A consumer brand sells ready-to-fly ultra-micro model aircraft and spares, made under contract. It needs a micro linear servo that pushes a control surface through a long, straight throw. In aircraft weighing a few tens of grams, every tenth of a gram costs flying time, and the fuselage leaves little room.

The servo flies indoors and in calm, dry weather. Fingers and hard landings knock its output. Its power comes from the receiver's single lithium-polymer cell. The surface must hold its position between commands without a steady current.

The maker is a contract manufacturer of small electromechanical goods. It has presswork, circuit assembly, machining, plastics and rubber moulding, wire forming and printing. Its suppliers cover motors, castings, fasteners, springs, sintered parts, plating and cable sets.

| Need | Target or limit |
|---|---|
| Yearly volume | 100,000 |
| Stroke | 9.1 mm |
| Rated force along the stroke | 0.78 N at 3.7 V |
| Mean speed over the full stroke, unloaded | 65 mm/s at 3.7 V |
| Supply | 3.2 to 4.2 V |
| Command | pulse of 1 to 2 ms |
| Size without wires | at most 25 × 19 × 9.5 mm |
| Mass with lead and plug | at most 2.0 g |
| Airframe mounting | four bosses on a 14 × 14 mm square, 1.5 mm high, for M1 or M1.2 screws |
| Pushrod | steel wire, 0.4 to 0.6 mm |
| Receiver socket | JST SH, three ways at 1.0 mm pitch, up to 100 mm away |
| Air | 0 to 40 °C, up to 90% humidity |
| Holding | rated force without current |
| Knocks | no lasting damage from a fingertip on the output |
| Solder | lead-free |

# The design

**What 0.14 seconds asks for**

A 9.1 mm stroke at a mean of 65 mm/s takes 0.14 s, including starting and braking, so the top speed must be well above 65 mm/s. The force case is 0.78 N at the pushrod, which sits to one side of whatever drives it and so also tilts the moving piece. The third case is a knock on the output.

**Straight motion inside 25 mm**

A rotary servo with an arm is the familiar answer. For 9.1 mm over a 90° swing the arm is 4.55 / sin 45° = 6.4 mm, and 0.78 N on it is 5 mNm. A motor of this size stalls at 0.078 mNm, so the ratio must exceed 64 before losses. That means several gear stages, and the motion is still an arc. A lead screw gives a straight stroke with one stage.

With the motor in line with the screw, 8 mm of motor, 1.2 mm of nose and a 16.6 mm guide already make 25.8 mm. The motor therefore lies beside the screw, and the unit is 22.0 mm long.

A closed case loses on mass. A 0.5 mm shell round 22 × 17 × 8 mm has about 690 mm³ of plastic, or 0.7 g. Instead the circuit board is the chassis: 0.8 mm FR4, with ears that carry the four mounting holes. Its electronics, not in the model yet, have 1.0 mm underneath, within the height of the bosses.

**A fast screw that must still hold**

The motor is a bought 4 × 8 mm coreless type, 54,000 rpm unloaded. Through 41 and 10 teeth the screw turns at 13,200 rpm. A lead of 0.30 mm would give 66 mm/s and leave no time to start or stop. A lead of 0.45 mm gives 99 mm/s, which covers the stroke in 0.092 s and leaves 0.048 s for both.

A single-start thread of that lead would cut a 0.9 mm screw to a root of about 0.35 mm. Three starts at 0.15 mm pitch keep 0.72 mm.

Force at stall:
- Torque at the screw is 0.078 × 4.1 × 0.9 = 0.288 mNm.
- With grease at a friction of 0.1, the thread takes 0.120 mNm per newton. Thrust face, tilted nut and journals take 0.129.
- 0.288 / 0.249, less 0.02 N of sensor drag, is 1.14 N. On a full cell, at 4.2 V, it is 1.3 N, and the top speed is 112 mm/s.

At 0.78 N the motor gives about 69% of its stall torque, so the slider still moves at about 30 mm/s. Dry, at a friction of 0.2, the drive would stall at 0.65 N. Grease is therefore a listed item with its own assembly step.

Without current, a load tries to turn the screw with 0.025 mNm per newton, and the thrust face alone resists with 0.058. At rest the drive needs no brake; under vibration that is still to be tested.

The screw is phosphor bronze, cold-headed from 0.8 mm wire with the thread rolled. Turned from bar as thick as its 1.4 mm flange, more than half would become chips. If one root section took the whole tilting moment at a full cell's stall, 1.3 × 2.7 = 3.5 N·mm, the stress would be 96 MPa.

**Keeping a module 0.16 mesh in step**

The shafts are 4.08 mm apart. Both are located by one moulding, so that distance is set by the mould and the jig that drills the front bearing, and not by assembly. The 0.06 mm backlash allows the centres to close by 0.07 mm, which uses 2 × 0.07 × tan 20° = 0.05 mm. Both wheels are moulded nylon. The pinion's nose tapers, because the motor goes in last and the teeth must find each other endwise, at any angle.

**One moulding for motor, screw and slider**

The frame is injection moulded nylon, which is tough enough for 0.4 mm hoops that spring over the can. Hoops above and cradles below take turns along the motor, so the mould opens straight and needs side pins only for the two screw bearings.

Ball bearings would add mass for little. At stall the tilt loads each journal with only 1.3 × 2.7 / 16 = 0.22 N, so the screw runs directly in the front wall, and its collar's sleeve in the back one. A flange on the screw takes thrust at the front, and a collar on its tail takes it at the back.

Nylon's cost is swelling. Over the 16 mm between thrust faces I estimate 0.13 mm in humid air, if the frame is conditioned to room air before assembly, and 0.035 mm for 30 K. The collar is therefore turned back 160° from tight, which sets 0.45 × 160 / 360 = 0.2 mm of end float. Swelling also loosens the hoops' 0.05 mm grip, so a spot of cyanoacrylate holds the motor.

**A slider that must survive a fingertip**

The slider is moulded acetal: nut, foot and pushrod tab in one. It runs in a stepped channel with its tab through a slot, so it cannot turn. Skids under the foot and faces above it stand 0.05 mm off the board and frame. A straight press or lift can therefore bend the screw by only about that much. With the slider at an end of its travel this is about 145 MPa at the root (3Eδc / ab, with ab = 41 mm²). Sideways the gap is 0.1 mm and the stress doubles to 290 MPa. Hard-drawn phosphor bronze yields at about 500 MPa, but the screw's temper has yet to be specified. A knock along the stroke also tilts the nut, and that case has to be tested.

The stops stand 0.6 mm beyond each end of the stroke. I estimate that the reversed motor needs 0.55 mm to brake from full speed. That is too close to rely on: measure it on a full cell, and brake earlier if it is longer.

**Reading the slider, not the screw**

The stroke is 20 turns of the screw, so a sensor there would have to count turns, and would miss the end float. Carbon and silver strips printed on the board, bridged by a stamped bronze wiper under the slider, read the output itself. No wire moves. A small controller compares wiper and pulse and drives an H-bridge. The motor draws 4.2 / 27 = 0.16 A at stall and about 0.3 A when reversed at full speed, against 1.8 A for the bridge and 1 A for the plug.

**Wires, assembly and service**

Three twisted wires, about 140 mm long, run from pads at the tail to the plug. Their splices are staggered. The motor's two leads loop back to holes behind it.

1. Print the strips, fit the electronics, then test and program the board.
2. Stake the wiper under the slider, and put the slider into the frame from below.
3. Press the gear on the screw. Turn the screw through the slider, set and lock the collar, and grease.
4. Press the pinion on the motor, push the motor in from behind to its stop, and glue it.
5. Lower the frame on the board. Two dowels locate it and four M0.8 screws hold it from below.
6. Solder the wires, then test stroke, time and force.

The mechanism comes off the board with four screws and two solder joints. The motor is glued, so it is replaced with the frame.

**Check against the brief**

| Target | Verdict |
|---|---|
| 100,000 a year | Not costed; moulded, stamped, headed and bought pieces suit it |
| Stroke 9.1 mm | Met, with 0.6 mm spare at each end |
| 0.78 N at 3.7 V | Met by calculation: 1.14 N at stall, 0.88 N if friction rises to 0.14 |
| 65 mm/s mean | To be tested; 0.048 s is left for starting and braking |
| 3.2 to 4.2 V | To be tested; at 3.2 V with friction at 0.14, stall falls to 0.76 N, just under the rating |
| Command pulse | To be tested with the controller |
| 25 × 19 × 9.5 mm | Met: 22.0 × 16.9 × 8.2 mm |
| 2.0 g | Not shown yet: design mass 1.7 g; adding up the pieces gives nearer 1.8 g without the electronics, to be weighed complete |
| Mounting | Met: 1.3 mm holes on 14 × 14 mm; 1.0 mm used below the board |
| Pushrod wire | Met: holes of 0.5, 0.6 and 0.7 mm |
| Receiver | Met: JST SH plug, about 140 mm of lead |
| 0 to 40 °C, 90% humidity | To be tested; the estimated swelling stays within the float |
| Holding without current | To be tested, also under vibration; by calculation the thrust face holds the load down to a friction of 0.07. A reversing load still shifts the slider by the 0.2 mm float; the buyer must say whether the surface may move so far |
| Knocks | To be tested |
| Lead-free solder | Met: SAC305 |

Weak spots still open:
- The mechanism is open, so grit can reach the thread. It needs a cover, unless the buyer agrees to cleaning.
- The stops have no buffers. A slider driven into one at full speed, past the controller, can wedge until the gear is turned back by hand. In flight that loses the surface, so the stops need buffers before release.
- The motor's wire loops stand about 3.5 mm past the screw's tail and need that room, which the buyer has yet to confirm.
- The controller's gain must stay low enough not to hunt across the end float, and is still to be set.

design.py (build123d, millimetres) builds the pieces and their assembly, and ends with product, the parts list, where each made piece names the folder of its shop programs. Its other words: bodies: what moves as one, the first standing still; joins: how the copies of a body hold; joints: a tree, each at 0 in the pose drawn; flexible: thin and springy; stops: copies that meet at the end of a range; couples: gears, screws, belts and cables; cables: drawn only; order: each copy with the way it comes from, and how far; show: about six seconds of the product at work; stands: false if it is held, hung or bolted down; mounted: what a wall, door or bench holds; set: formed after fitting; in_place: wound, tied or threaded where it sits; carries: the load of its use; yearly: how many are made in a year; spec: the ratings, loads, sizes and flows of such a product; drives: what moves each axis; tools: tool points with their payload.

FILE: design.py
"""Micro linear long-throw servo, 1.7 g: a coreless motor turns a lead screw through one spur stage
and the screw moves a slider 9.1 mm. The circuit board is the chassis and carries the position sensor."""

from bisect import bisect
from math import acos, atan, atan2, cos, degrees, pi, radians, sin, sqrt, tan

from build123d import *


# ---- Board. x and y count from its middle; the heights of what it carries count from its top face.
BOARD_L, BOARD_W, BOARD_WAIST = 17.0, 16.9, 14.0
BOARD_T = 0.8
UNDER_BOARD = 1.0  # room for the chips
DECK = UNDER_BOARD + BOARD_T
EAR_W, EAR_ROOT_R = 3.0, 0.5
MOUNT_D, MOUNT_PITCH = 1.3, 14.0  # for M1 or M1.2 screws, with room for DIN 84 heads
SCREW_HOLES_D = (0.9, 1.0, 1.0, 1.0)  # under the lugs; the first lies close to the edge
TEST_HOLE_D = 0.6
TEST_HOLES = [(4.8, 5.9), (3.4, 5.5), (-4.5, 5.0), (-1.7, -5.2)]
VIA_D = 0.3
EDGE_VIAS = [(2.3, 5.5), (-2.4, 5.4), (-3.9, 5.8), (-5.7, 5.4)]
HIDDEN_VIAS = [(5.2, -3.2), (5.2, -4.7), (5.4, 3.5), (-6.4, -1.0), (-7.4, 2.5), (-2.4, -1.7), (0.3, -3.9), (4.2, 3.5)]
LEAD_PAD_X, LEAD_PAD_Y, LEAD_PAD_PITCH = 6.7, -3.2, 1.6
LEAD_PADS = [(LEAD_PAD_X, LEAD_PAD_Y + k * LEAD_PAD_PITCH) for k in (1, 0, -1)]  # pulse, plus, ground
MOTOR_HOLES, MOTOR_HOLE_D = [(3.1, -1.4), (3.1, -3.0)], 0.6  # red, blue
BEAD_AT = (3.2, -5.2)
JOINT_D, JOINT_H, BEAD_D, BEAD_H = 1.1, 0.5, 1.7, 0.6

# ---- Axes
STROKE = 9.1
OVERRUN = 0.6  # beyond the stroke, to each stop; the reversed motor brakes from full speed in 0.55
SLIDER_OFFSET = 1.6  # from the middle of the stroke
SCREW_Y, SCREW_Z = 1.7, 2.7
MODULE, GEAR_TEETH, PINION_TEETH = 0.16, 41, 10
PRESSURE_ANGLE = 20
PINION_SHIFT, BACKLASH = 0.35, 0.06  # the gear takes the opposite shift and all the backlash
PINION_ADDENDUM, DEDENDUM = 0.92, 1.5  # in modules; the mesh runs with its centres 0.07 off either way
RATIO = GEAR_TEETH / PINION_TEETH
CENTRES = MODULE * (GEAR_TEETH + PINION_TEETH) / 2
MOTOR_Z = 2.6
MOTOR_Y = SCREW_Y - sqrt(CENTRES**2 - (SCREW_Z - MOTOR_Z) ** 2)
MESH_ANGLE = degrees(atan2(MOTOR_Z - SCREW_Z, MOTOR_Y - SCREW_Y))
PINION_TURN = MESH_ANGLE + 180 + 180 / PINION_TEETH

# ---- Frame
DRAFT = 0.6
GUIDE_X, GUIDE_L, GUIDE_W, GUIDE_H = -0.3, 16.6, 4.0, 4.2
GUIDE_FRONT, GUIDE_BACK = GUIDE_X - GUIDE_L / 2, GUIDE_X + GUIDE_L / 2
GUIDE_SHOULDER_R, GUIDE_END_R = 0.9, 0.5
WALL = 0.65
SLOT_L, SLOT_W, SLOT_R = 15.0, 1.15, 0.4
CHANNEL_L, CHANNEL_W, CHANNEL_R = GUIDE_L - 2 * WALL, GUIDE_W - 2 * WALL, 0.2
LEDGE_Z, ROOF_Z, NECK_W = 2.0, GUIDE_H - WALL, 2.1  # the channel narrows over the slider's foot, and ends there in the stops
RAIL_GAP = 0.05  # from the slider to board, ledge and roof: they take a knock on the tab before the screw yields
SIDE_GAP = 0.1  # from the slider to the walls
JOURNAL_D, JOURNAL_CORE_D = 0.95, 0.75  # in the front wall: cored, then drilled to size from the motor's seat
SLEEVE_SEAT_D, SLEEVE_SEAT_L, TAIL_HOLE_D = 1.5, 0.55, 1.0  # in the back wall: the collar's sleeve runs here, and the thread passes clear
WALL_FRONT, WALL_BACK = (GUIDE_X + side * (GUIDE_L / 2 - SCREW_Z * tan(radians(DRAFT))) for side in (-1, 1))  # at the screw's height
SEAT_D, HOOP_T, HOOP_W = 4.0, 0.4, 1.4
HOOP_X = (-6.4, -2.6)  # their front faces
BRIDGE_W, BRIDGE_TOP_W, BRIDGE_RISE = 2.4, 1.3, 0.3
SEAT_FRONT, SEAT_BACK, SEAT_WALL_H = -8.0, 0.8, 2.3
SEAT_STEP = 0.3  # the seat runs on behind its last lug
SEAT_SIDE = MOTOR_Y - SEAT_D / 2 - HOOP_T
CRADLE_GAP, CRADLE_SPAN, CRADLE_FOOT_H = 0.1, 3.5, 0.9  # their feet back the lugs' screws
SHUT_OFF = 3  # degrees that the cradles' ends lean beside each hoop, where the mould's halves meet
STOP_T, STOP_NOTCH_D = 0.4, 2.8
LUG_D, LUG_H, LUG_ROOT_R = 1.6, 1.8, 0.2
LUG_HOLE_D = 0.65
GUIDE_LUG_Y, MOTOR_LUG_Y = 4.5, -5.0
LUGS = [(x, y) for front, back, y in ((GUIDE_FRONT, GUIDE_BACK, GUIDE_LUG_Y), (SEAT_FRONT, SEAT_BACK - SEAT_STEP, MOTOR_LUG_Y))
        for x in (front + LUG_D / 2, back - LUG_D / 2)]
DOWEL_D, DOWEL_L, DOWEL_HOLE_D, DOWEL_PITCH = 0.55, 0.5, 0.75, 14.4  # they locate the frame on the board
DOWELS = [(GUIDE_X + side * DOWEL_PITCH / 2, SCREW_Y - (GUIDE_W - WALL) / 2) for side in (-1, 1)]

# ---- Motor, a bought unit; its sizes count from the can's front face
MOTOR_X = SEAT_FRONT + STOP_T
CAN_D, CAN_L, CAN_EDGE_R = 4.05, 7.6, 0.3
NOSE = [(2.3, 0.7), (1.5, 0.5)]  # diameter and length of each step
NOSE_L = sum(length for _, length in NOSE)
CAP_D, CAP_L = 3.9, 0.45
TERMINAL_R, TERMINAL_ANGLE = 1.25, 20
SHAFT_D, SHAFT_L = 0.7, 2.4
CAN_T, CAP_SPIGOT_L, BRUSH_ROOM_D = 0.2, 0.9, 2.0
MAGNET_D, MAGNET_FROM, MAGNET_L, CORE_TUBE_D, BUSH_L = 2.7, 0.5, 4.8, 1.2, 0.8
COIL_D, COIL_T, COIL_L, COIL_HUB_L, COMMUTATOR_D, MOTOR_PLAY = 3.45, 0.25, 4.9, 0.6, 1.0, 0.02

# ---- Lead screw, and what it carries
THREAD_D = 0.9
THREAD_PITCH, STARTS = 0.15, 3  # M0.9 x Ph0.45 P0.15, right-handed: the lead for the stroke in 0.14 s, on a root of 0.72
LEAD = STARTS * THREAD_PITCH
TAP_DRILL_D = 0.75
WIRE_D = 0.8  # the thread's blank, and the gear's seat
SCREW_CHAMFER = 0.1
# The frame is conditioned to room air before it is assembled. Over the 16 between the thrust faces, air of 90% humidity
# then swells it by 0.13 more, and 30 K by 0.035. The sensor reads the slider itself, so the float is inside the loop.
END_FLOAT = 0.2  # 160 degrees of the collar
FLANGE_D, FLANGE_T = 1.4, 0.3
THRUST_D = 1.3  # where the thrust faces of flange and collar end
JOURNAL_L = 0.9
GEAR_W, GEAR_HUB_D, GEAR_HUB_L, GEAR_HUB_R = 1.0, 1.8, 0.5, 0.25
GEAR_BORE = 0.75
GEAR_SEAT_L = GEAR_W + GEAR_HUB_L
GEAR_X = WALL_FRONT - END_FLOAT / 2 - FLANGE_T - GEAR_SEAT_L
OVERALL_L = 22.0
PINION_X, PINION_L = -10.7, 1.7
PINION_NOSE_L, PINION_NOSE_SCALE = 0.2, 0.8  # the teeth taper, and find their way into mesh
PINION_BORE_L = 1.0  # the shaft stops on its floor
PINION_BORE, PINION_GRIP_L = 0.68, 0.45  # it centres the pinion, and goes on with 3 N, within the shaft's limit of 5
PINION_PILOT_D = 0.73  # it starts the shaft, and holds the adhesive
SCREW_L = PINION_X + OVERALL_L - GEAR_X
THREAD_FROM = GEAR_SEAT_L + FLANGE_T + JOURNAL_L + SCREW_CHAMFER
COLLAR_D, COLLAR_L, COLLAR_EDGE_R = 2.1, 0.9, 0.2
FLUTES, FLUTE_D, FLUTE_DEPTH = 8, 0.5, 0.15
SLEEVE_D, SLEEVE_L = SLEEVE_SEAT_D - 0.07, SLEEVE_SEAT_L + 0.05  # the back journal; its end is the thrust face
SLEEVE_X = WALL_BACK - SLEEVE_SEAT_L + END_FLOAT / 2
GREASE_D, GREASE_T = 1.4, 0.05
LEAD_IN = 0.1  # on bores and pegs

# ---- Slider; its heights count from the screw's axis
SLIDER_X = GUIDE_X + SLIDER_OFFSET
SLIDER_L, TAB_T, TAB_TOP, TAB_CORNER_R, TAB_EDGE_R = 4.3, 0.9, 3.7, 0.9, 0.3
NUT_W, NUT_TOP, NUT_R = NECK_W - 2 * SIDE_GAP, ROOF_Z - RAIL_GAP - SCREW_Z, 0.15
NUT_MOUTH_D = 1.1  # the countersinks keep the grease in the nut
FOOT_W, FOOT_TOP, FOOT_BOTTOM = CHANNEL_W - 2 * SIDE_GAP, LEDGE_Z - RAIL_GAP - SCREW_Z, -1.9
SKID_L, SKID_W, SKID_BOTTOM = 0.5, 0.6, RAIL_GAP - SCREW_Z  # one under each end, between the tracks
LINK_HOLES, LINK_PITCH, LINK_Z = (0.5, 0.6, 0.7), 1.2, 2.7  # for pushrod wire
PEG_D, PEG_PITCH, PEG_HEAD_D, PEG_HEAD_H = 0.5, 1.8, 0.9, 0.3
BETWEEN_STOPS = SLIDER_L + STROKE + 2 * OVERRUN

# ---- Position sensor
WIPER_T, WIPER_W, WIPER_BAR, WIPER_SPINE_W, WIPER_SPINE_L = 0.06, 2.3, 0.5, 0.9, 3.2
WIPER_HOLE_D, FINGER_W, FINGER_SLIT = 0.6, 0.2, 0.1
WIPER_BEND_R, WIPER_SLOPE, TIP_SLOPE, TIP_L = 0.3, 15, 25, 0.3
WIPER_PRELOAD = 5  # degrees that the fingers are bent further than they sit
WIPER_X = -WIPER_SPINE_L / 2  # its root, from the slider's middle
STRIP_OFFSET, STRIP_W = 0.9, 0.8
TRACK_X, TRACK_L, TRACK_T = 1.1, 12.0, 0.03  # ink, screen-printed on the board and cured
TRACK_LAP, TRACK_PAD_L = 0.4, 0.7  # the ink runs so far onto each bare end pad

# ---- Frame screws: M0.8 x 2.5 thread-forming, pan head
FIXING_D, FIXING_PITCH, FIXING_L = 0.8, 0.2, 2.5
FIXING_HEAD_D, FIXING_HEAD_H, RECESS_L, RECESS_W, RECESS_DEPTH = 1.4, 0.4, 0.8, 0.18, 0.25

# ---- Plug: JST SH, three ways at 1.0 pitch, with side grips
PLUG_L, PLUG_W, PLUG_T, PLUG_PITCH = 5.0, 4.0, 2.0, 1.0
HEEL_L, HEEL_W, HEEL_T = 2.0, 4.4, 2.8
GRIP_L, GRIP_W, GRIP_T = 1.2, 6.0, 1.8
KEY_W, KEY_T = 4.4, 0.5
WINDOW_X, WINDOW_L, WINDOW_DEPTH, LANCE_L = 3.6, 0.6, 0.5, 1.6
CAVITY_W, CAVITY_H, CONTACT_L, CONTACT_T, PIN_WAY = 0.76, 1.4, 3.8, 0.07, 0.4
PLUG_AT, PLUG_HEADING, PLUG_PITCH_UP, PLUG_ROLL = (11.7, 32.6, 3.6), 183, 21, -83

# ---- Wires, as they lie
LEAD_WIRE_D, MOTOR_WIRE_D = 0.6, 0.5
TWIST_R, TWIST_STEP = 0.42, 1.5
TURNS_AT = [-6, 4, 12, 21, 33, 43, 52, 61, 72, 82, 93, 102, 112, 122, 131]  # where along the lead the pulse wire lies on top
SPLICES_AT, SPLICE_D = (65, 82, 46), 0.8  # staggered solder splices: pulse, plus, ground
LEAD_EXITS = [[(8.7, -1.4, 2.2), (10.6, -1.9, 1.4)], [(8.7, -2.7, 2.3), (10.6, -2.0, 2.2)], [(8.7, -3.9, 2.3), (10.6, -2.9, 2.2)]]
LEAD_WAY = [(12.5, -1.8, 1.6), (16.4, -0.2, 1.0), (20.0, 1.7, 0.8), (23.2, 4.5, 0.8), (25.7, 7.5, 0.8), (28.1, 11.9, 0.8),
            (29.4, 16.9, 0.8), (28.8, 22.0, 0.8), (27.0, 26.1, 0.8), (24.7, 29.6, 0.8), (21.1, 32.0, 0.8), (17.2, 33.3, 0.8),
            (13.5, 32.5, 0.8), (10.4, 30.2, 0.8), (8.1, 27.8, 0.8), (6.9, 23.8, 0.8), (6.9, 19.6, 0.8), (8.3, 15.7, 0.8),
            (10.8, 12.4, 0.8), (14.6, 9.4, 1.0), (19.4, 7.1, 1.6), (23.9, 6.4, 2.3), (27.4, 7.5, 2.4), (30.6, 10.3, 2.2),
            (32.2, 14.5, 2.0), (31.7, 19.3, 2.2), (29.3, 23.2, 2.4), (26.0, 26.7, 2.4), (21.9, 29.2, 2.4), (18.1, 30.7, 2.5),
            (15.2, 31.7, 2.9)]
BLUE_WAY = [(2.0, -2.0, 4.8), (3.4, -3.6, 4.3), (5.0, -5.2, 4.6), (7.0, -5.5, 5.5), (8.6, -4.2, 5.8), (10.3, -2.2, 5.9), (11.7, -0.7, 6.0),
            (12.7, 0.3, 5.5), (13.0, 0.7, 4.3), (12.6, 0.4, 3.1), (11.6, -0.4, 2.6), (10.3, -1.4, 3.0), (7.6, -2.5, 3.5), (5.2, -3.3, 3.8), (3.7, -3.2, 3.2)]
RED_WAY = [(2.5, -3.9, 4.9), (4.8, -4.3, 5.2), (6.8, -5.1, 4.6), (8.8, -6.1, 4.9), (10.8, -6.5, 5.4), (13.0, -6.0, 5.7), (14.1, -5.5, 5.2),
           (14.5, -5.2, 4.0), (14.0, -5.1, 2.8), (12.8, -5.3, 2.3), (11.2, -5.7, 2.6), (9.2, -6.3, 3.3), (7.1, -5.6, 3.8), (5.0, -4.1, 4.3), (3.6, -2.3, 3.6)]

LOW = (Align.CENTER, Align.CENTER, Align.MIN)
STANDING = (Align.CENTER, Align.MIN)


def make_board():
    with BuildPart() as board:
        with BuildSketch() as outline:
            Rectangle(BOARD_L, BOARD_WAIST)
            with GridLocations(BOARD_L - EAR_W, 0, 2, 1):
                Rectangle(EAR_W, BOARD_W)
            fillet([v for v in outline.vertices() if abs(abs(v.Y) - BOARD_WAIST / 2) < 1e-6 and abs(v.X) < BOARD_L / 2 - 1], EAR_ROOT_R)
        extrude(amount=BOARD_T)
        with GridLocations(MOUNT_PITCH, MOUNT_PITCH, 2, 2):
            Hole(MOUNT_D / 2)
        for place, d in zip(LUGS, SCREW_HOLES_D):
            with Locations(place):
                Hole(d / 2)
        for places, d in ((DOWELS, DOWEL_HOLE_D), (TEST_HOLES, TEST_HOLE_D), (MOTOR_HOLES, MOTOR_HOLE_D), (EDGE_VIAS + HIDDEN_VIAS, VIA_D)):
            with Locations(*places):
                Hole(d / 2)
    return board.part


def make_track():
    """One strip of the potentiometer: carbon or silver ink, which conducts right through to the copper that it is printed on."""
    with BuildPart() as track:
        Box(TRACK_L, STRIP_W, TRACK_T, align=LOW)
    return track.part


def dome(d, h):
    with BuildPart() as drop:
        with BuildSketch(Plane.XZ):
            with BuildLine():
                Polyline((0, h), (0, 0), (d / 2, 0))
                TangentArc((0, h), (d / 2, 0), tangent=(1, 0))
            make_face()
        revolve(axis=Axis.Z)
    return drop.part


def make_solder_joint():
    return dome(JOINT_D, JOINT_H)


def make_solder_bead():
    return dome(BEAD_D, BEAD_H)


def make_grease():
    # The grease on a thrust face; its film on thread, journals and guide is left out
    with BuildPart() as grease:
        Cylinder(GREASE_D / 2, GREASE_T)
        Hole(THREAD_D / 2)
    return grease.part


def make_splice():
    with BuildPart() as splice:
        Cylinder(SPLICE_D / 2, TWIST_STEP + SPLICE_D / 2)
        fillet(splice.edges().filter_by(GeomType.CIRCLE), SPLICE_D / 3)
    return splice.part


def channel():
    """The room in the guide: wide for the slider's foot, narrower for its nut, and square at the ends where its tab passes."""
    with BuildPart() as room:
        for length, width, height in ((CHANNEL_L, CHANNEL_W, LEDGE_Z), (BETWEEN_STOPS, NECK_W, ROOF_Z)):
            with BuildPart() as step:
                with Locations((GUIDE_X, SCREW_Y)):
                    Box(length, width, height, align=LOW)
                fillet(step.edges().filter_by_position(Axis.Z, 0, height, inclusive=(False, True)), CHANNEL_R)
        with Locations((GUIDE_X, SCREW_Y)):
            Box(BETWEEN_STOPS, SLOT_W, ROOF_Z, align=LOW)
    return room.part


def back_bearing():
    """The room in the back wall: the seat for the collar's sleeve, with its lead-in, and the hole for the screw's tail."""
    with BuildPart() as room:
        with Locations(Plane(origin=(WALL_BACK - SLEEVE_SEAT_L, SCREW_Y, SCREW_Z), z_dir=(1, 0, 0))):
            Cylinder(TAIL_HOLE_D / 2, 2 * WALL)
            Cylinder(SLEEVE_SEAT_D / 2, WALL, align=LOW)
            with Locations((0, 0, SLEEVE_SEAT_L - LEAD_IN / 2)):
                Cone(SLEEVE_SEAT_D / 2, SLEEVE_SEAT_D / 2 + LEAD_IN, LEAD_IN, align=LOW)
    return room.part


def arch(grow):
    """The section of a hoop's inside, grown by so much: the motor's seat, open below, with a bridge that lets it flex."""
    r = SEAT_D / 2 + grow
    base, top = BRIDGE_W / 2 - HOOP_T + grow, BRIDGE_TOP_W / 2 - (HOOP_T - grow) / 2
    root = sqrt(r**2 - base**2)
    with BuildSketch() as section:
        with Locations((MOTOR_Y, MOTOR_Z)):
            Circle(r)
            Rectangle(2 * r, MOTOR_Z, align=(Align.CENTER, Align.MAX))
            Polygon((-base, root), (base, root), (top, r + BRIDGE_RISE), (-top, r + BRIDGE_RISE), align=None)
        fillet([v for v in section.vertices() if v.Y > MOTOR_Z + root / 2], HOOP_T / 2)
    return section.sketch


def cradle_underside():
    """The section of the air under a cradle."""
    with BuildSketch() as section:
        with Locations((MOTOR_Y, 0)):
            Rectangle(CRADLE_SPAN, CRADLE_FOOT_H, align=STANDING)
        with Locations((MOTOR_Y, MOTOR_Z)):
            Circle(MOTOR_Z - CRADLE_GAP, mode=Mode.SUBTRACT)
    return section.sketch


def under_hoop(x):
    """The room under the hoop whose front face lies at x. It is as long as the hoop at the bridge, and widens toward the base."""
    height = MOTOR_Z + SEAT_D / 2 + BRIDGE_RISE
    with BuildPart() as room:
        with BuildSketch(Plane.YZ.offset(x + HOOP_W / 2)):
            add(arch(0))
        extrude(amount=HOOP_W, both=True)
        with BuildSketch(Plane.XZ.offset(-MOTOR_Y)):
            with Locations((x + HOOP_W / 2, 0)):
                Trapezoid(HOOP_W + 2 * height * tan(radians(SHUT_OFF)), height, 90 - SHUT_OFF, align=STANDING)
        extrude(amount=SEAT_D, both=True, mode=Mode.INTERSECT)
    return room.part


# Cradles and hoops take turns along the motor, so that the mould opens without a side core: front face and width of each
CRADLES = [(front, back - front) for front, back in zip((SEAT_FRONT, *(x + HOOP_W for x in HOOP_X)), (*HOOP_X, SEAT_BACK))]


def make_frame(drilled=True):
    with BuildPart() as frame:
        # Guide
        with BuildSketch():
            with Locations((GUIDE_X, SCREW_Y)):
                Rectangle(GUIDE_L, GUIDE_W)
        extrude(amount=GUIDE_H, taper=DRAFT)
        fillet(frame.edges().filter_by(Axis.X).group_by(Axis.Z)[-1], GUIDE_SHOULDER_R)
        ends = frame.faces().sort_by(Axis.X)
        fillet([e for f in (ends[0], ends[-1]) for e in f.edges() if e.center().Z > 0.1], GUIDE_END_R)
        # Outer wall of the motor's seat
        with Locations((SEAT_FRONT, SEAT_SIDE)):
            Box(SEAT_BACK - SEAT_FRONT, HOOP_T, SEAT_WALL_H, align=Align.MIN)
        # Cradles
        for x, width in CRADLES:
            with BuildSketch(Plane.YZ.offset(x)):
                with Locations((MOTOR_Y, 0)):
                    Rectangle(SEAT_D + 2 * HOOP_T, SEAT_WALL_H, align=STANDING)
                with Locations((MOTOR_Y, MOTOR_Z)):
                    Circle(SEAT_D / 2, mode=Mode.SUBTRACT)
                add(cradle_underside(), mode=Mode.SUBTRACT)
            extrude(amount=width)
        # Stop for the can's front face
        with BuildSketch(Plane.YZ.offset(SEAT_FRONT)):
            with Locations((MOTOR_Y, 0)):
                Rectangle(SEAT_D + 2 * HOOP_T, SEAT_WALL_H, align=STANDING)
            with Locations((MOTOR_Y, MOTOR_Z)):
                Circle(STOP_NOTCH_D / 2, mode=Mode.SUBTRACT)
            add(cradle_underside(), mode=Mode.SUBTRACT)
        extrude(amount=STOP_T)
        # Hoops
        for x in HOOP_X:
            with BuildSketch(Plane.YZ.offset(x)):
                add(arch(HOOP_T))
                add(arch(0), mode=Mode.SUBTRACT)
            extrude(amount=HOOP_W)
            add(under_hoop(x), mode=Mode.SUBTRACT)
        # Lead-in for the motor
        with Locations(Plane(origin=(SEAT_BACK, MOTOR_Y, MOTOR_Z), z_dir=(-1, 0, 0))):
            Cone(SEAT_D / 2 + LEAD_IN / 2, SEAT_D / 2 - LEAD_IN / 2, 4 * LEAD_IN, align=LOW, mode=Mode.SUBTRACT)
        # Lugs, in two pairs, each blended into the wall that it stands against
        for pair, face in ((LUGS[:2], SCREW_Y + GUIDE_W / 2 - LEAD_IN / 2), (LUGS[2:], SEAT_SIDE)):
            (front, y), (back, _) = pair
            root = face + (HOOP_T if y < face else -HOOP_T) / 2
            with BuildSketch() as lugs:
                with Locations(((front + back) / 2, (face + root) / 2)):
                    Rectangle(back - front, abs(face - root))
                with Locations(*pair):
                    Circle(LUG_D / 2)
                    Rectangle(LUG_D, abs(y - root), align=(Align.CENTER, Align.MIN if y < face else Align.MAX))
                fillet([v for v in lugs.vertices() if abs(v.Y - face) < 1e-6 and front < v.X < back], LUG_ROOT_R)
                with Locations((0, root)):
                    Rectangle(BOARD_L, LUG_D, align=(Align.CENTER, Align.MIN if y < face else Align.MAX), mode=Mode.SUBTRACT)
            extrude(amount=LUG_H)
        with Locations(*LUGS):
            Cylinder(LUG_HOLE_D / 2, LUG_H, align=LOW, mode=Mode.SUBTRACT)
        add(channel(), mode=Mode.SUBTRACT)
        # Slot for the tab
        with BuildSketch(Plane.XY.offset(GUIDE_H)):
            with Locations((GUIDE_X, SCREW_Y)):
                RectangleRounded(SLOT_L, SLOT_W, SLOT_R)
        extrude(amount=-WALL, taper=DRAFT, mode=Mode.SUBTRACT)
        # Dowels
        with BuildSketch():
            with Locations(*DOWELS):
                Circle(DOWEL_D / 2)
        extrude(amount=-DOWEL_L)
        chamfer(frame.edges().group_by(Axis.Z)[0], LEAD_IN)
        # Journals
        with BuildSketch(Plane.YZ.offset(GUIDE_FRONT)):
            with Locations((SCREW_Y, SCREW_Z)):
                Circle((JOURNAL_D if drilled else JOURNAL_CORE_D) / 2)
        extrude(amount=2 * WALL, mode=Mode.SUBTRACT)
        if drilled:
            with Locations(Plane(origin=(GUIDE_FRONT, SCREW_Y, SCREW_Z), z_dir=(1, 0, 0))):
                Cone(JOURNAL_D / 2 + LEAD_IN / 2, JOURNAL_D / 2, LEAD_IN / 2, align=LOW, mode=Mode.SUBTRACT)
        add(back_bearing(), mode=Mode.SUBTRACT)
    return frame.part


def teeth_outline(teeth, shift, addendum=1, backlash=0):
    """An involute spur gear's outline with deep, full round roots, and a tooth on +x."""
    pitch_r = MODULE * teeth / 2
    base_r = pitch_r * cos(radians(PRESSURE_ANGLE))
    tip_r, root_r = pitch_r + MODULE * (addendum + shift), pitch_r - MODULE * (DEDENDUM - shift)
    thickness = MODULE * (pi / 2 + 2 * shift * tan(radians(PRESSURE_ANGLE))) - backlash

    def involute(r):
        angle = acos(min(base_r / r, 1))
        return tan(angle) - angle

    def half_tooth(r):
        return thickness / (2 * pitch_r) + involute(pitch_r) - involute(r)

    def flank(r, tooth, side):
        angle = 2 * pi * tooth / teeth + side * half_tooth(r)
        return r * cos(angle), r * sin(angle)

    half_gap = pi / teeth - half_tooth(base_r)
    foot_r = root_r * cos(half_gap) / (1 - sin(half_gap))  # where the round root ends
    start_r = max(foot_r, base_r)
    with BuildSketch() as outline:
        with BuildLine():
            for tooth in range(teeth):
                for side in (-1, 1):
                    ThreePointArc(*(flank(r, tooth, side) for r in (start_r, (start_r + tip_r) / 2, tip_r)))
                    if foot_r < base_r:
                        Line(flank(foot_r, tooth, side), flank(base_r, tooth, side))
                RadiusArc(flank(tip_r, tooth, -1), flank(tip_r, tooth, 1), -tip_r)
                gap = 2 * pi * (tooth + 0.5) / teeth
                ThreePointArc(flank(foot_r, tooth, 1), (root_r * cos(gap), root_r * sin(gap)), flank(foot_r, tooth + 1, -1))
        make_face()
    return outline.sketch


def bore_edge(part, d, end):
    """The rim of a bore along z, at its lower (0) or upper (-1) end."""
    return part.edges().filter_by(GeomType.CIRCLE).filter_by(lambda e: abs(e.radius - d / 2) < 1e-6).sort_by(Axis.Z)[end]


def make_gear():
    with BuildPart() as gear:
        extrude(teeth_outline(GEAR_TEETH, -PINION_SHIFT, backlash=BACKLASH), amount=GEAR_W)
        Cylinder(GEAR_HUB_D / 2, GEAR_SEAT_L, align=LOW)
        fillet(bore_edge(gear, GEAR_HUB_D, 0), GEAR_HUB_R)
        Hole(GEAR_BORE / 2)
        chamfer(bore_edge(gear, GEAR_BORE, -1), LEAD_IN)
    return gear.part


def make_pinion():
    teeth = teeth_outline(PINION_TEETH, PINION_SHIFT, PINION_ADDENDUM)
    with BuildPart() as pinion:
        with BuildSketch():
            add(teeth)
            scale(by=PINION_NOSE_SCALE, about=(0, 0, 0))
        with BuildSketch(Plane.XY.offset(PINION_NOSE_L)):
            add(teeth)
        loft(ruled=True)
        with BuildSketch(Plane.XY.offset(PINION_NOSE_L)):
            add(teeth)
        extrude(amount=PINION_L - PINION_NOSE_L)
        with Locations((0, 0, PINION_L)):
            Hole(PINION_BORE / 2, PINION_BORE_L)
            CounterSinkHole(PINION_PILOT_D / 2, SHAFT_D / 2 + LEAD_IN, PINION_BORE_L - PINION_GRIP_L, counter_sink_angle=90)
    return pinion.part


def make_lead_screw():
    """From z = 0: the knurled seat for the gear, the thrust flange, a plain journal, and thread to the tip."""
    with BuildPart() as screw:
        Cylinder(WIRE_D / 2, GEAR_SEAT_L, align=LOW)
        with Locations((0, 0, GEAR_SEAT_L)):
            Cylinder(FLANGE_D / 2, FLANGE_T, align=LOW)
            Cylinder(THREAD_D / 2, SCREW_L - GEAR_SEAT_L, align=LOW)
        chamfer([bore_edge(screw, WIRE_D, 0), bore_edge(screw, THREAD_D, -1)], SCREW_CHAMFER)
        fillet([bore_edge(screw, FLANGE_D, end) for end in (0, -1)], (FLANGE_D - THRUST_D) / 2)
    return screw.part


def make_collar(tapped=True):
    """A fluted nut on the screw's tail. From z = 0: its body, then the sleeve that runs in the guide's back wall."""
    with BuildPart() as collar:
        Cylinder(COLLAR_D / 2, COLLAR_L, align=LOW)
        fillet(bore_edge(collar, COLLAR_D, 0), COLLAR_EDGE_R)
        with PolarLocations((COLLAR_D + FLUTE_D) / 2 - FLUTE_DEPTH, FLUTES):
            Hole(FLUTE_D / 2)
        Cylinder(SLEEVE_D / 2, COLLAR_L + SLEEVE_L, align=LOW)
        chamfer(bore_edge(collar, SLEEVE_D, -1), (SLEEVE_D - THRUST_D) / 2)
        with Locations((0, 0, COLLAR_L + SLEEVE_L)):
            CounterSinkHole((THREAD_D if tapped else TAP_DRILL_D) / 2, TAIL_HOLE_D / 2, counter_sink_angle=90)
    return collar.part


def make_slider(staked=True, tapped=True):
    """Tab, nut and foot in one. Under the foot stand two skids, and between them two pegs that are staked over the wiper."""
    with BuildPart() as slider:
        # Tab
        with BuildSketch(Plane.XZ) as tab:
            Rectangle(SLIDER_L, TAB_TOP, align=STANDING)
            fillet(tab.vertices().group_by(Axis.Y)[-1], TAB_CORNER_R)
        extrude(amount=TAB_T / 2, both=True)
        fillet([e for f in slider.faces().filter_by(Axis.Y) for e in f.edges() if e.center().Z > 0.1], TAB_EDGE_R)
        # Nut and foot
        for width, top in ((NUT_W, NUT_TOP), (FOOT_W, FOOT_TOP)):
            with BuildPart() as step:
                with Locations((0, 0, FOOT_BOTTOM)):
                    Box(SLIDER_L, width, top - FOOT_BOTTOM, align=LOW)
                fillet(step.edges().filter_by_position(Axis.Z, FOOT_BOTTOM, top, inclusive=(False, True)), NUT_R)
        # Skids
        with BuildPart() as skids:
            with Locations((0, 0, SKID_BOTTOM)), GridLocations(SLIDER_L - SKID_L, 0, 2, 1):
                Box(SKID_L, SKID_W, FOOT_BOTTOM - SKID_BOTTOM, align=LOW)
            fillet(skids.edges().filter_by(Axis.Y).group_by(Axis.Z)[0], LEAD_IN)
        # Thread
        with Locations(*(Plane(origin=(way * SLIDER_L / 2, 0, 0), z_dir=(way, 0, 0)) for way in (-1, 1))):
            CounterSinkHole((THREAD_D if tapped else TAP_DRILL_D) / 2, NUT_MOUTH_D / 2, counter_sink_angle=90)
        # Link holes
        with BuildSketch(Plane.XZ):
            for k, d in enumerate(LINK_HOLES):
                with Locations(((k - 1) * LINK_PITCH, LINK_Z)):
                    Circle(d / 2)
        extrude(amount=TAB_T, both=True, mode=Mode.SUBTRACT)
        # Pegs
        peg_l = WIPER_T + PEG_HEAD_H * (1 if staked else (PEG_HEAD_D / PEG_D) ** 2)
        with BuildSketch(Plane.XY.offset(FOOT_BOTTOM)):
            with GridLocations(PEG_PITCH, 0, 2, 1):
                Circle(PEG_D / 2)
        extrude(amount=-peg_l)
        if staked:
            with BuildSketch(Plane.XY.offset(FOOT_BOTTOM - WIPER_T)):
                with GridLocations(PEG_PITCH, 0, 2, 1):
                    Circle(PEG_HEAD_D / 2)
            extrude(amount=-PEG_HEAD_H)
    return slider.part


# The wiper's fingers bend down just past the cross bar, and up again at their tips, which lie on the strips
FINGER_Y = [side * (WIPER_W / 2 - FINGER_W / 2 - k * (FINGER_W + FINGER_SLIT)) for side in (-1, 1) for k in (0, 1)]
FINGER_ROOT = WIPER_BAR + 2 * WIPER_T
FINGER_DROP = SCREW_Z + FOOT_BOTTOM - WIPER_T - TRACK_T
FINGER_L = (FINGER_DROP - (2 * WIPER_BEND_R + WIPER_T) * (1 - cos(radians(WIPER_SLOPE)))) / sin(radians(WIPER_SLOPE))
CONTACT_X = FINGER_ROOT + (2 * WIPER_BEND_R + WIPER_T) * sin(radians(WIPER_SLOPE)) + FINGER_L * cos(radians(WIPER_SLOPE))


def make_wiper():
    """A spine on the slider's pegs, and two fingers for each strip. Its top face is z = 0."""
    mid_r = WIPER_BEND_R + WIPER_T / 2
    with BuildPart() as wiper:
        with BuildSketch():
            Rectangle(FINGER_ROOT, WIPER_W, align=(Align.MIN, Align.CENTER))
            with Locations((WIPER_BAR, 0)):
                Rectangle(WIPER_BAR, WIPER_W, align=(Align.MIN, Align.CENTER), mode=Mode.SUBTRACT)
            Rectangle(WIPER_SPINE_L, WIPER_SPINE_W, align=(Align.MIN, Align.CENTER))
            with Locations((-WIPER_X, 0)), GridLocations(PEG_PITCH, 0, 2, 1):
                Circle(WIPER_HOLE_D / 2, mode=Mode.SUBTRACT)
        extrude(amount=-WIPER_T)
        with BuildLine(Plane.XZ) as path:
            root = Line((0, -WIPER_T / 2), (FINGER_ROOT, -WIPER_T / 2))
            knee = JernArc(root @ 1, root % 1, mid_r, -WIPER_SLOPE)
            arm = Line(knee @ 1, knee @ 1 + (knee % 1) * FINGER_L)
            heel = JernArc(arm @ 1, arm % 1, mid_r, WIPER_SLOPE + TIP_SLOPE)
            Line(heel @ 1, heel @ 1 + (heel % 1) * TIP_L)
        with BuildSketch(Plane.YZ):
            with Locations((0, -WIPER_T / 2)):
                Rectangle(FINGER_W, WIPER_T)
        finger = sweep(path=path.line, mode=Mode.PRIVATE)
        with Locations(*((0, y) for y in FINGER_Y)):
            add(finger)
    return wiper.part


def make_motor_can():
    with BuildPart() as can:
        Cylinder(CAN_D / 2, CAN_L, align=LOW)
        fillet(bore_edge(can, CAN_D, 0), CAN_EDGE_R)
        z = 0
        for d, length in NOSE:
            z -= length
            with Locations((0, 0, z)):
                Cylinder(d / 2, length, align=LOW)
            fillet(bore_edge(can, d, 0), CAN_EDGE_R)
        with Locations((0, 0, CAN_T)):
            Cylinder(CAN_D / 2 - CAN_T, CAN_L, align=LOW, mode=Mode.SUBTRACT)
        # The tube that carries the magnet, with a bush at each end
        Cylinder(CORE_TUBE_D / 2, MAGNET_FROM + MAGNET_L, align=LOW)
        Hole(SHAFT_D / 2 + MOTOR_PLAY)
        with Locations((0, 0, BUSH_L - NOSE_L)):
            Cylinder((SHAFT_D + CORE_TUBE_D) / 4, NOSE_L + MAGNET_FROM + MAGNET_L - 2 * BUSH_L, align=LOW, mode=Mode.SUBTRACT)
    return can.part


def make_motor_magnet():
    with BuildPart() as magnet:
        with Locations((0, 0, MAGNET_FROM)):
            Cylinder(MAGNET_D / 2, MAGNET_L, align=LOW)
        Hole(CORE_TUBE_D / 2)
    return magnet.part


def make_motor_winding():
    """The ironless cup winding, with its hub and commutator."""
    with BuildPart() as winding:
        with Locations((0, 0, MAGNET_FROM)):
            Cylinder(COIL_D / 2, COIL_L + COIL_HUB_L, align=LOW)
            Cylinder(COIL_D / 2 - COIL_T, COIL_L, align=LOW, mode=Mode.SUBTRACT)
        with Locations((0, 0, MAGNET_FROM + COIL_L)):
            Cylinder(COMMUTATOR_D / 2, CAP_SPIGOT_L + 2 * COIL_HUB_L, align=LOW)
        Hole(SHAFT_D / 2)
    return winding.part


def make_motor_shaft():
    with BuildPart() as shaft:
        with Locations((0, 0, -SHAFT_L)):
            Cylinder(SHAFT_D / 2, SHAFT_L + CAN_L - 2 * MOTOR_PLAY, align=LOW)
        chamfer(bore_edge(shaft, SHAFT_D, 0), LEAD_IN / 2)
    return shaft.part


def make_motor_cap():
    """The end cap, with the two brushes that lie on the commutator."""
    with BuildPart() as cap:
        with Locations((0, 0, CAN_L)):
            Cylinder(CAP_D / 2, CAP_L, align=LOW)
        fillet(bore_edge(cap, CAP_D, -1), CAN_EDGE_R / 2)
        with BuildSketch(Plane.XY.offset(CAN_L)):
            Circle(CAN_D / 2 - CAN_T)
            Circle(BRUSH_ROOM_D / 2, mode=Mode.SUBTRACT)
            with GridLocations(0, COMMUTATOR_D + 2 * MOTOR_PLAY + CAN_T / 2, 1, 2):
                Rectangle(BRUSH_ROOM_D, CAN_T / 2)
        extrude(amount=-CAP_SPIGOT_L)
    return cap.part


def make_frame_screw():
    with BuildPart() as screw:
        Cylinder(FIXING_HEAD_D / 2, FIXING_HEAD_H, align=LOW)
        fillet(bore_edge(screw, FIXING_HEAD_D, -1), FIXING_HEAD_H / 2)
        with Locations((0, 0, -FIXING_L)):
            Cylinder(FIXING_D / 2, FIXING_L, align=LOW)
        chamfer(bore_edge(screw, FIXING_D, 0), FIXING_PITCH)
        with BuildSketch(Plane.XY.offset(FIXING_HEAD_H)):
            Rectangle(RECESS_L, RECESS_W)
            Rectangle(RECESS_W, RECESS_L)
        extrude(amount=-RECESS_DEPTH, mode=Mode.SUBTRACT)
    return screw.part


def make_plug():
    """The wires enter at x = 0; the lances that hold the contacts lie in the top face."""
    from_rear = (Align.MIN, Align.CENTER, Align.CENTER)
    with BuildPart() as plug:
        Box(PLUG_L, PLUG_W, PLUG_T, align=from_rear)
        chamfer(plug.faces().sort_by(Axis.X)[-1].edges(), 2 * LEAD_IN)
        Box(HEEL_L, HEEL_W, HEEL_T, align=from_rear)
        chamfer(plug.edges().filter_by(Axis.X).filter_by(lambda e: abs(e.center().Z) > PLUG_T / 2), 3 * LEAD_IN)
        Box(GRIP_L, GRIP_W, GRIP_T, align=from_rear)
        fillet(plug.edges().filter_by(Axis.Z).filter_by(lambda e: abs(e.center().Y) > GRIP_W / 2 - 1e-6), GRIP_L / 4)
        with Locations((0, 0, PLUG_T / 4)):
            Box(PLUG_L - GRIP_L / 2, KEY_W, KEY_T, align=from_rear)
        with GridLocations(0, PLUG_PITCH, 1, 3):
            Box(WINDOW_X + WINDOW_L, CAVITY_W, CAVITY_H, align=from_rear, mode=Mode.SUBTRACT)
            Box(PLUG_L, PIN_WAY, 2 * PIN_WAY, align=from_rear, mode=Mode.SUBTRACT)
        with BuildSketch(Plane.XY.offset(PLUG_T / 2)):
            with Locations((WINDOW_X, 0)):
                Rectangle(WINDOW_L, 2 * PLUG_PITCH + CAVITY_W)
                with GridLocations(0, PLUG_PITCH, 1, 4):
                    Rectangle(LANCE_L, (PLUG_PITCH - CAVITY_W) / 2, align=(Align.MAX, Align.CENTER))
        extrude(amount=-WINDOW_DEPTH, mode=Mode.SUBTRACT)
    return plug.part


def make_plug_contact():
    with BuildPart() as contact:
        with BuildSketch(Plane.YZ.offset(WINDOW_X + WINDOW_L)):
            Rectangle(CAVITY_W, CAVITY_H)
            Rectangle(CAVITY_W - 2 * CONTACT_T, CAVITY_H - 2 * CONTACT_T, mode=Mode.SUBTRACT)
        extrude(amount=-CONTACT_L)
    return contact.part


def along_x(x, y, z, turn=0):
    """The place of a round piece whose own z runs along the screw; z counts from the board's top face."""
    return Pos(x, y, DECK + z) * Rot(turn, 0, 0) * Plane.YZ.location


ON_MOTOR = along_x(MOTOR_X, MOTOR_Y, MOTOR_Z, TERMINAL_ANGLE)
ON_PLUG = Pos(*PLUG_AT) * Rot(0, 0, PLUG_HEADING) * Rot(0, -PLUG_PITCH_UP, 0) * Rot(PLUG_ROLL, 0, 0)


def wire(d, colour, points):
    """A cable on the standing body through these points."""
    points = [Vector(p) for p in points]
    steps = [(b - a).normalized() for a, b in zip(points, points[1:])]
    ways = [steps[0], *((a + b).normalized() for a, b in zip(steps, steps[1:])), steps[-1]]
    return {"d": d, "finish": f"{colour} plastic", "through": [["base", tuple(p), tuple(w)] for p, w in zip(points, ways)]}


def strand(k):
    """One of the lead's three wires, twisted left-handed round the lead's way: its points up to its splice, and from there on."""
    way = Edge.make_spline([Vector(p) for p in LEAD_WAY])
    points = []
    for step in range(int(way.length / TWIST_STEP) + 1):
        run = step * TWIST_STEP
        turn = bisect(TURNS_AT, run) - 1
        angle = radians(90 + 120 * k - 360 * (run - TURNS_AT[turn]) / (TURNS_AT[turn + 1] - TURNS_AT[turn]))
        ahead = way % (run / way.length)
        side = Vector(0, 0, 1).cross(ahead).normalized()
        points.append(way @ (run / way.length) + (side * cos(angle) + ahead.cross(side) * sin(angle)) * TWIST_R)
    cut = round(SPLICES_AT[k] / TWIST_STEP + 0.5)
    return points[:cut], points[cut:]


def splice_place(k):
    before, after = strand(k)
    return Plane(origin=(before[-1] + after[0]) / 2, z_dir=after[0] - before[-1]).location


def lead_wires(k, colour):
    """From the wire's pad to its splice, and from the splice into its contact."""
    before, after = strand(k)
    x, y = LEAD_PADS[k]
    on_pad = [(x + JOINT_D / 4, y, DECK + LEAD_WIRE_D / 2), *LEAD_EXITS[k]]
    in_plug = [(ON_PLUG * Pos(depth, (k - 1) * PLUG_PITCH, 0)).position for depth in (-GRIP_L / 2, GRIP_L)]
    return [wire(LEAD_WIRE_D, colour, [*on_pad, *before]), wire(LEAD_WIRE_D, colour, [*after, *in_plug])]


def motor_wire(k, colour, way):
    """A motor lead: from the end cap, round its loop, and down into its hole."""
    terminal = (ON_MOTOR * Pos((2 * k - 1) * TERMINAL_R, 0, CAN_L + CAP_L)).position
    return wire(MOTOR_WIRE_D, colour, [terminal, *way, (*MOTOR_HOLES[k], DECK), (*MOTOR_HOLES[k], UNDER_BOARD)])

if __name__ == "__main__":
    assembly = Compound(children=[
        Pos(0, 0, UNDER_BOARD) * make_board(),  # Board-1
        Pos(TRACK_X, SCREW_Y + STRIP_OFFSET, DECK) * make_track(),  # Carbon track-1
        Pos(TRACK_X, SCREW_Y - STRIP_OFFSET, DECK) * make_track(),  # Silver track-1
        Pos(0, 0, DECK) * make_frame(),  # Frame-1
        *[Pos(x, y, UNDER_BOARD) * Rot(180, 0, 0) * make_frame_screw() for x, y in LUGS],  # Frame screw
        ON_MOTOR * make_motor_can(),  # Motor can-1
        ON_MOTOR * make_motor_magnet(),  # Motor magnet-1
        ON_MOTOR * make_motor_cap(),  # Motor cap-1
        ON_MOTOR * make_motor_winding(),  # Motor winding-1
        along_x(MOTOR_X, MOTOR_Y, MOTOR_Z, PINION_TURN) * make_motor_shaft(),  # Motor shaft-1
        along_x(PINION_X, MOTOR_Y, MOTOR_Z, PINION_TURN) * make_pinion(),  # Pinion-1
        along_x(GEAR_X, SCREW_Y, SCREW_Z, MESH_ANGLE) * make_gear(),  # Gear-1
        along_x(GEAR_X, SCREW_Y, SCREW_Z) * make_lead_screw(),  # Lead screw-1
        along_x(SLEEVE_X + SLEEVE_L + COLLAR_L, SCREW_Y, SCREW_Z) * Rot(180, 0, 0) * make_collar(),  # Collar-1
        Pos(SLIDER_X, SCREW_Y, DECK + SCREW_Z) * make_slider(),  # Slider-1
        Pos(SLIDER_X + WIPER_X, SCREW_Y, DECK + SCREW_Z + FOOT_BOTTOM) * make_wiper(),  # Wiper-1
        *[along_x(x, SCREW_Y, SCREW_Z) * make_grease() for x in (WALL_FRONT - END_FLOAT / 4, SLEEVE_X - END_FLOAT / 4)],  # Grease
        *[Pos(x, y, DECK) * make_solder_joint() for x, y in LEAD_PADS],  # Solder joint
        *[Pos(x, y, UNDER_BOARD) * Rot(180, 0, 0) * make_solder_joint() for x, y in MOTOR_HOLES],  # Solder joint
        Pos(*BEAD_AT, DECK) * make_solder_bead(),  # Solder bead-1
        *[splice_place(k) * make_splice() for k in range(3)],  # Splice
        ON_PLUG * make_plug(),  # Plug-1
        *[ON_PLUG * Pos(0, k * PLUG_PITCH, 0) * make_plug_contact() for k in (-1, 0, 1)],  # Plug contact
    ])

# The can's 2.4 V winding of 11.3 ohm, wound for 3.7 V: 27 ohm and 0.61 mNm/A. Red to plus turns it clockwise
MOTOR_OHMS, STALL_TORQUE = 27, 0.078
MOTOR = f"coreless DC motor 4 x 8, 3.7 V {MOTOR_OHMS} ohm 0.14 A, 54000 rpm, {STALL_TORQUE} mNm"
PLUG = "JST SH plug SHR-03V-S-B with crimp contacts, 1 A"
SCREW_AXIS, MOTOR_AXIS = [GUIDE_X, SCREW_Y, DECK + SCREW_Z], [MOTOR_X, MOTOR_Y, DECK + MOTOR_Z]
LINK_AT = [SLIDER_X, SCREW_Y, DECK + SCREW_Z + LINK_Z]
FORCE = 0.78


def stall_force(friction):
    """N at the tab at 3.7 V. The screw's torque goes into thread, thrust face, tilted nut and journals; the wiper drags."""
    thread = WIRE_D / 2 * tan(atan(LEAD / (pi * WIRE_D)) + atan(friction / cos(radians(30))))
    thrust_r, nut_r, journals_r = (THRUST_D + TAIL_HOLE_D) / 4, WIRE_D * LINK_Z / SLIDER_L, (THREAD_D + SLEEVE_D) / 2 * LINK_Z / SLOT_L
    mesh, wiper_drag = 0.9, 0.02
    return STALL_TORQUE * RATIO * mesh / (thread + friction * (thrust_r + nut_r + journals_r)) - wiper_drag


# At the rated force the slider runs at 30 mm/s, on 0.1 A and with 0.26 W of heat; it then holds without current.
# The tab's leverage bends the screw's root with 38 MPa at the rated force. Under a knock, skids, ledge and roof take over.
PEAK = round(stall_force(0.1), 2)
TRAVEL = [-STROKE / 2 - SLIDER_OFFSET, STROKE / 2 - SLIDER_OFFSET]
FRAME_SCREWS = [f"Frame screw-{n}" for n in range(1, 5)]
SOLDER_ABOVE, SOLDER_BELOW = ["Solder joint-1", "Solder joint-2", "Solder joint-3", "Solder bead-1"], ["Solder joint-4", "Solder joint-5"]
GREASE = ["Grease-1", "Grease-2"]
SPLICES = [f"Splice-{n}" for n in range(1, 4)]
PLUG_REAR = list(-Plane(ON_PLUG).x_dir)
CONTACTS = [f"Plug contact-{n}" for n in range(1, 4)]

product = {
    "name": "Micro linear long-throw servo",
    "yearly": 100000,
    "pieces": {
        "Board": {"folder": "board", "material": "FR4", "finish": "#2f8a62 plastic"},
        "Frame": {"folder": "frame", "material": "PA6", "finish": "#e6e4da plastic"},
        "Slider": {"folder": "slider", "material": "acetal (POM)", "finish": "#f2f1ec plastic", "set": True,
                   "threads": [{"male": False, "d": THREAD_D, "pitch": THREAD_PITCH, "starts": STARTS, "from": [-SLIDER_L / 2, 0, 0], "to": [SLIDER_L / 2, 0, 0]}]},
        "Wiper": {"folder": "wiper", "material": "phosphor bronze", "finish": "gold", "flexible": True},
        "Lead screw": {"folder": "lead_screw", "material": "phosphor bronze", "finish": "#c87a4c bronze",
                       "threads": [{"male": True, "d": THREAD_D, "pitch": THREAD_PITCH, "starts": STARTS, "from": [0, 0, THREAD_FROM], "to": [0, 0, SCREW_L]}]},
        "Gear": {"folder": "gear", "material": "PA6", "finish": "#f0efe9 plastic"},
        "Pinion": {"folder": "pinion", "material": "PA6", "finish": "#f0efe9 plastic"},
        "Collar": {"folder": "collar", "material": "PA6", "finish": "black plastic",  # a bearing grade, filled with MoS2
                   "threads": [{"male": False, "d": THREAD_D, "pitch": THREAD_PITCH, "starts": STARTS, "from": [0, 0, 0], "to": [0, 0, COLLAR_L + SLEEVE_L]}]},
        "Carbon track": {"bought": "carbon resistor ink, 350 ohm a square, screen-printed: potentiometer track 5k", "material": "carbon-filled resin", "finish": "black plastic", "grams": 0.0003},
        "Silver track": {"bought": "silver conductor ink, screen-printed", "material": "silver-filled resin", "finish": "silver", "grams": 0.001},
        "Grease": {"bought": "PTFE grease for plastics, NLGI 2, non-migrating: on thread, journals and thrust faces", "material": "grease", "finish": "#f4f1e4 plastic", "grams": 0.0001},
        "Motor can": {"bought": MOTOR, "material": "steel", "finish": "nickel", "grams": 0.19},
        "Motor magnet": {"bought": MOTOR, "material": "steel", "finish": "nickel", "grams": 0.16},
        "Motor cap": {"bought": MOTOR, "material": "PA6", "finish": "#e4e7ee plastic", "grams": 0.02},
        "Motor winding": {"bought": MOTOR, "material": "copper", "finish": "copper", "grams": 0.1},
        "Motor shaft": {"bought": MOTOR, "material": "stainless steel 420", "finish": "stainless steel", "grams": 0.03},
        "Frame screw": {"bought": "thread-forming pan head screw M0.8 x 2.5, nickel plated", "material": "steel", "finish": "nickel", "grams": 0.014,
                        "threads": [{"male": True, "d": FIXING_D, "pitch": -FIXING_PITCH, "from": [0, 0, 0], "to": [0, 0, -FIXING_L]}]},
        "Solder joint": {"bought": "solder SAC305", "material": "tin", "finish": "tin", "grams": 0.002},
        "Solder bead": {"bought": "solder SAC305, bead", "material": "tin", "finish": "tin", "grams": 0.006},
        "Splice": {"bought": "solder SAC305, wire splice under clear lacquer", "material": "tin", "finish": "tin", "grams": 0.007},
        "Plug": {"bought": PLUG, "material": "PBT-GF30", "finish": "#f6f3e6 plastic", "grams": 0.06},
        "Plug contact": {"bought": PLUG, "material": "phosphor bronze", "finish": "tin", "grams": 0.012},
    },
    "bodies": {
        "base": ["Board-1"],
        "rotor": ["Motor shaft-1", "Motor winding-1", "Pinion-1"],
        "screw": ["Lead screw-1", "Gear-1", "Collar-1", *GREASE],
        "slider": ["Slider-1", "Wiper-1"],
    },
    "joins": [
        ["Carbon track-1", "Board-1", "glue"],  # the ink's resin, cured onto the board and its two end pads
        ["Silver track-1", "Board-1", "glue"],  # the ink's resin, cured onto the board and its pad
        ["Motor can-1", "Frame-1", "press"],  # the hoops spring over the can
        ["Motor can-1", "Frame-1", "glue"],  # a spot of cyanoacrylate at the rear hoop holds it when the nylon has swollen or relaxed
        ["Pinion-1", "Motor shaft-1", "press"],
        ["Pinion-1", "Motor shaft-1", "glue"],  # a trace of cyanoacrylate holds 1.5 mNm when the nylon has relaxed
        ["Gear-1", "Lead screw-1", "press"],
        ["Collar-1", "Lead screw-1", "glue"],  # thread lock: cyanoacrylate, which holds 4 mNm against 0.1 of friction from the wall
        ["Slider-1", "Wiper-1", "stake"],
        *[[drop, "Board-1", "solder"] for drop in SOLDER_ABOVE + SOLDER_BELOW],
    ],
    "joints": [
        {"name": "stroke", "type": "slide", "on": "base", "moves": "slider", "at": [SLIDER_X, SCREW_Y, DECK + SCREW_Z], "axis": [1, 0, 0], "range": TRAVEL},
        {"name": "screw", "type": "hinge", "on": "base", "moves": "screw", "at": SCREW_AXIS, "axis": [1, 0, 0]},
        {"name": "rotor", "type": "hinge", "on": "base", "moves": "rotor", "at": MOTOR_AXIS, "axis": [1, 0, 0]},
    ],
    "stops": [{"joint": "stroke", "at": end, "between": ["Slider-1", "Frame-1"]} for end in TRAVEL],  # they meet OVERRUN beyond
    "couples": [
        {"follows": "screw", "drive": "stroke", "ratio": -360 / LEAD, "starts": STARTS, "between": ["Lead screw-1", "Slider-1"]},
        {"follows": "rotor", "drive": "screw", "ratio": -RATIO, "between": ["Pinion-1", "Gear-1"]},
    ],
    "drives": [{"joint": "stroke", "by": ["Motor can-1", "Motor shaft-1"], "rated": FORCE, "peak": PEAK, "speed": 65}],
    "tools": [{"on": "Slider-1", "at": LINK_AT, "payload_kg": 0.079}],
    # One rail: 3.2 to 4.2 V from the receiver's cell, 0.16 A at stall and 0.3 A while braking, on the red and brown wires (32 AWG, plug 1 A) to J1.
    # Command: a pulse of 1 to 2 ms on the orange wire, through R1 to the controller U1.
    # Motor: the H-bridge U2 (1.8 A), through J2 and the motor's red and blue leads.
    # Sensor: the 5k carbon track on the filtered rail (1 mA); wiper, silver track and R2 to U1. No wire moves.
    # U1 slows the slider before its goal, and stops the motor when the pulse or the wiper is lost, or the slider is blocked.
    # There is no brake and no stop button: the friction of thread and thrust faces holds the load without power.
    "cables": [
        *lead_wires(0, "#f0752c"),
        *lead_wires(1, "#c8161c"),
        *lead_wires(2, "#7a5038"),
        motor_wire(0, "#e02a22", RED_WAY),
        motor_wire(1, "#173f9c", BLUE_WAY),
    ],
    "order": [
        {"put": ["Board-1"]},
        # The tracks are screen-printed and cured on the panel, before its parts go on. U1 is programmed at the panel's test
        {"put": ["Carbon track-1", "Silver track-1"], "from": [0, 0, 1], "travel": 3},
        {"group": "mechanism", "steps": [
            {"put": ["Frame-1"]},
            {"group": "slider", "steps": [{"put": ["Wiper-1"]}, {"put": ["Slider-1"], "from": [0, 0, 1], "travel": 1.5}]},
            {"put": ["@slider"], "from": [0, 0, -1], "travel": 8},
            {"group": "spindle", "steps": [
                {"put": ["Lead screw-1"]},
                {"put": ["Gear-1"], "from": [-1, 0, 0], "travel": 4},
            ]},
            {"put": ["@spindle"], "from": [-1, 0, 0], "travel": SCREW_L},  # turned through the slider's thread
            {"put": ["Collar-1"], "from": [1, 0, 0], "travel": 5},  # screwed home, turned back 160 degrees, and locked
            # A needle greases both bearings, and the thread through the slot. The slider is run to and fro, and the surplus wiped off
            {"put": GREASE, "in_place": "poured"},
            {"group": "motor", "steps": [
                {"put": ["Motor can-1", "Motor magnet-1", "Motor cap-1", "Motor winding-1", "Motor shaft-1"]},
                {"put": ["Pinion-1"], "from": [-1, 0, 0], "travel": 4},
            ]},
            {"put": ["@motor"], "from": [1, 0, 0], "travel": 24},  # up to its stop, then glued at the rear hoop
        ]},
        {"put": ["@mechanism"], "from": [0, 0, 1], "travel": 5},
        {"put": FRAME_SCREWS, "from": [0, 0, -1], "travel": 4},
        # The lead comes crimped and spliced, and its wires are soldered last; here its pieces come one by one
        {"put": SOLDER_ABOVE, "from": [0, 0, 1], "travel": 8},
        {"put": SOLDER_BELOW, "from": [0, 0, -1], "travel": 2},
        {"group": "plug", "steps": [{"put": ["Plug-1"]}, *({"put": [contact], "from": PLUG_REAR, "travel": PLUG_L} for contact in CONTACTS)]},
        {"put": ["@plug"], "from": [0, 0, 1], "travel": 8},
        {"put": SPLICES, "from": [0, 0, 1], "travel": 8},
    ],
    "show": [
        {"move": {"stroke": TRAVEL[1]}, "seconds": 1},
        {"move": {"stroke": TRAVEL[0]}, "seconds": 2},
        {"move": {"stroke": TRAVEL[1]}, "seconds": 2},
        {"move": {"stroke": -SLIDER_OFFSET}, "seconds": 1},
    ],
    "stands": False,
    "mounted": ["Board-1"],
    "carries": [{"on": ["Slider-1"], "newtons": FORCE, "way": [1, 0, 0]}],
    "spec": {"grams": 1.7, "size": [None, None, 8.2], "volts": 3.7, "watts": 0.5,
             "loads": [{"on": "Slider-1", "newtons": FORCE, "way": [-1, 0, 0], "at": LINK_AT}]},
}
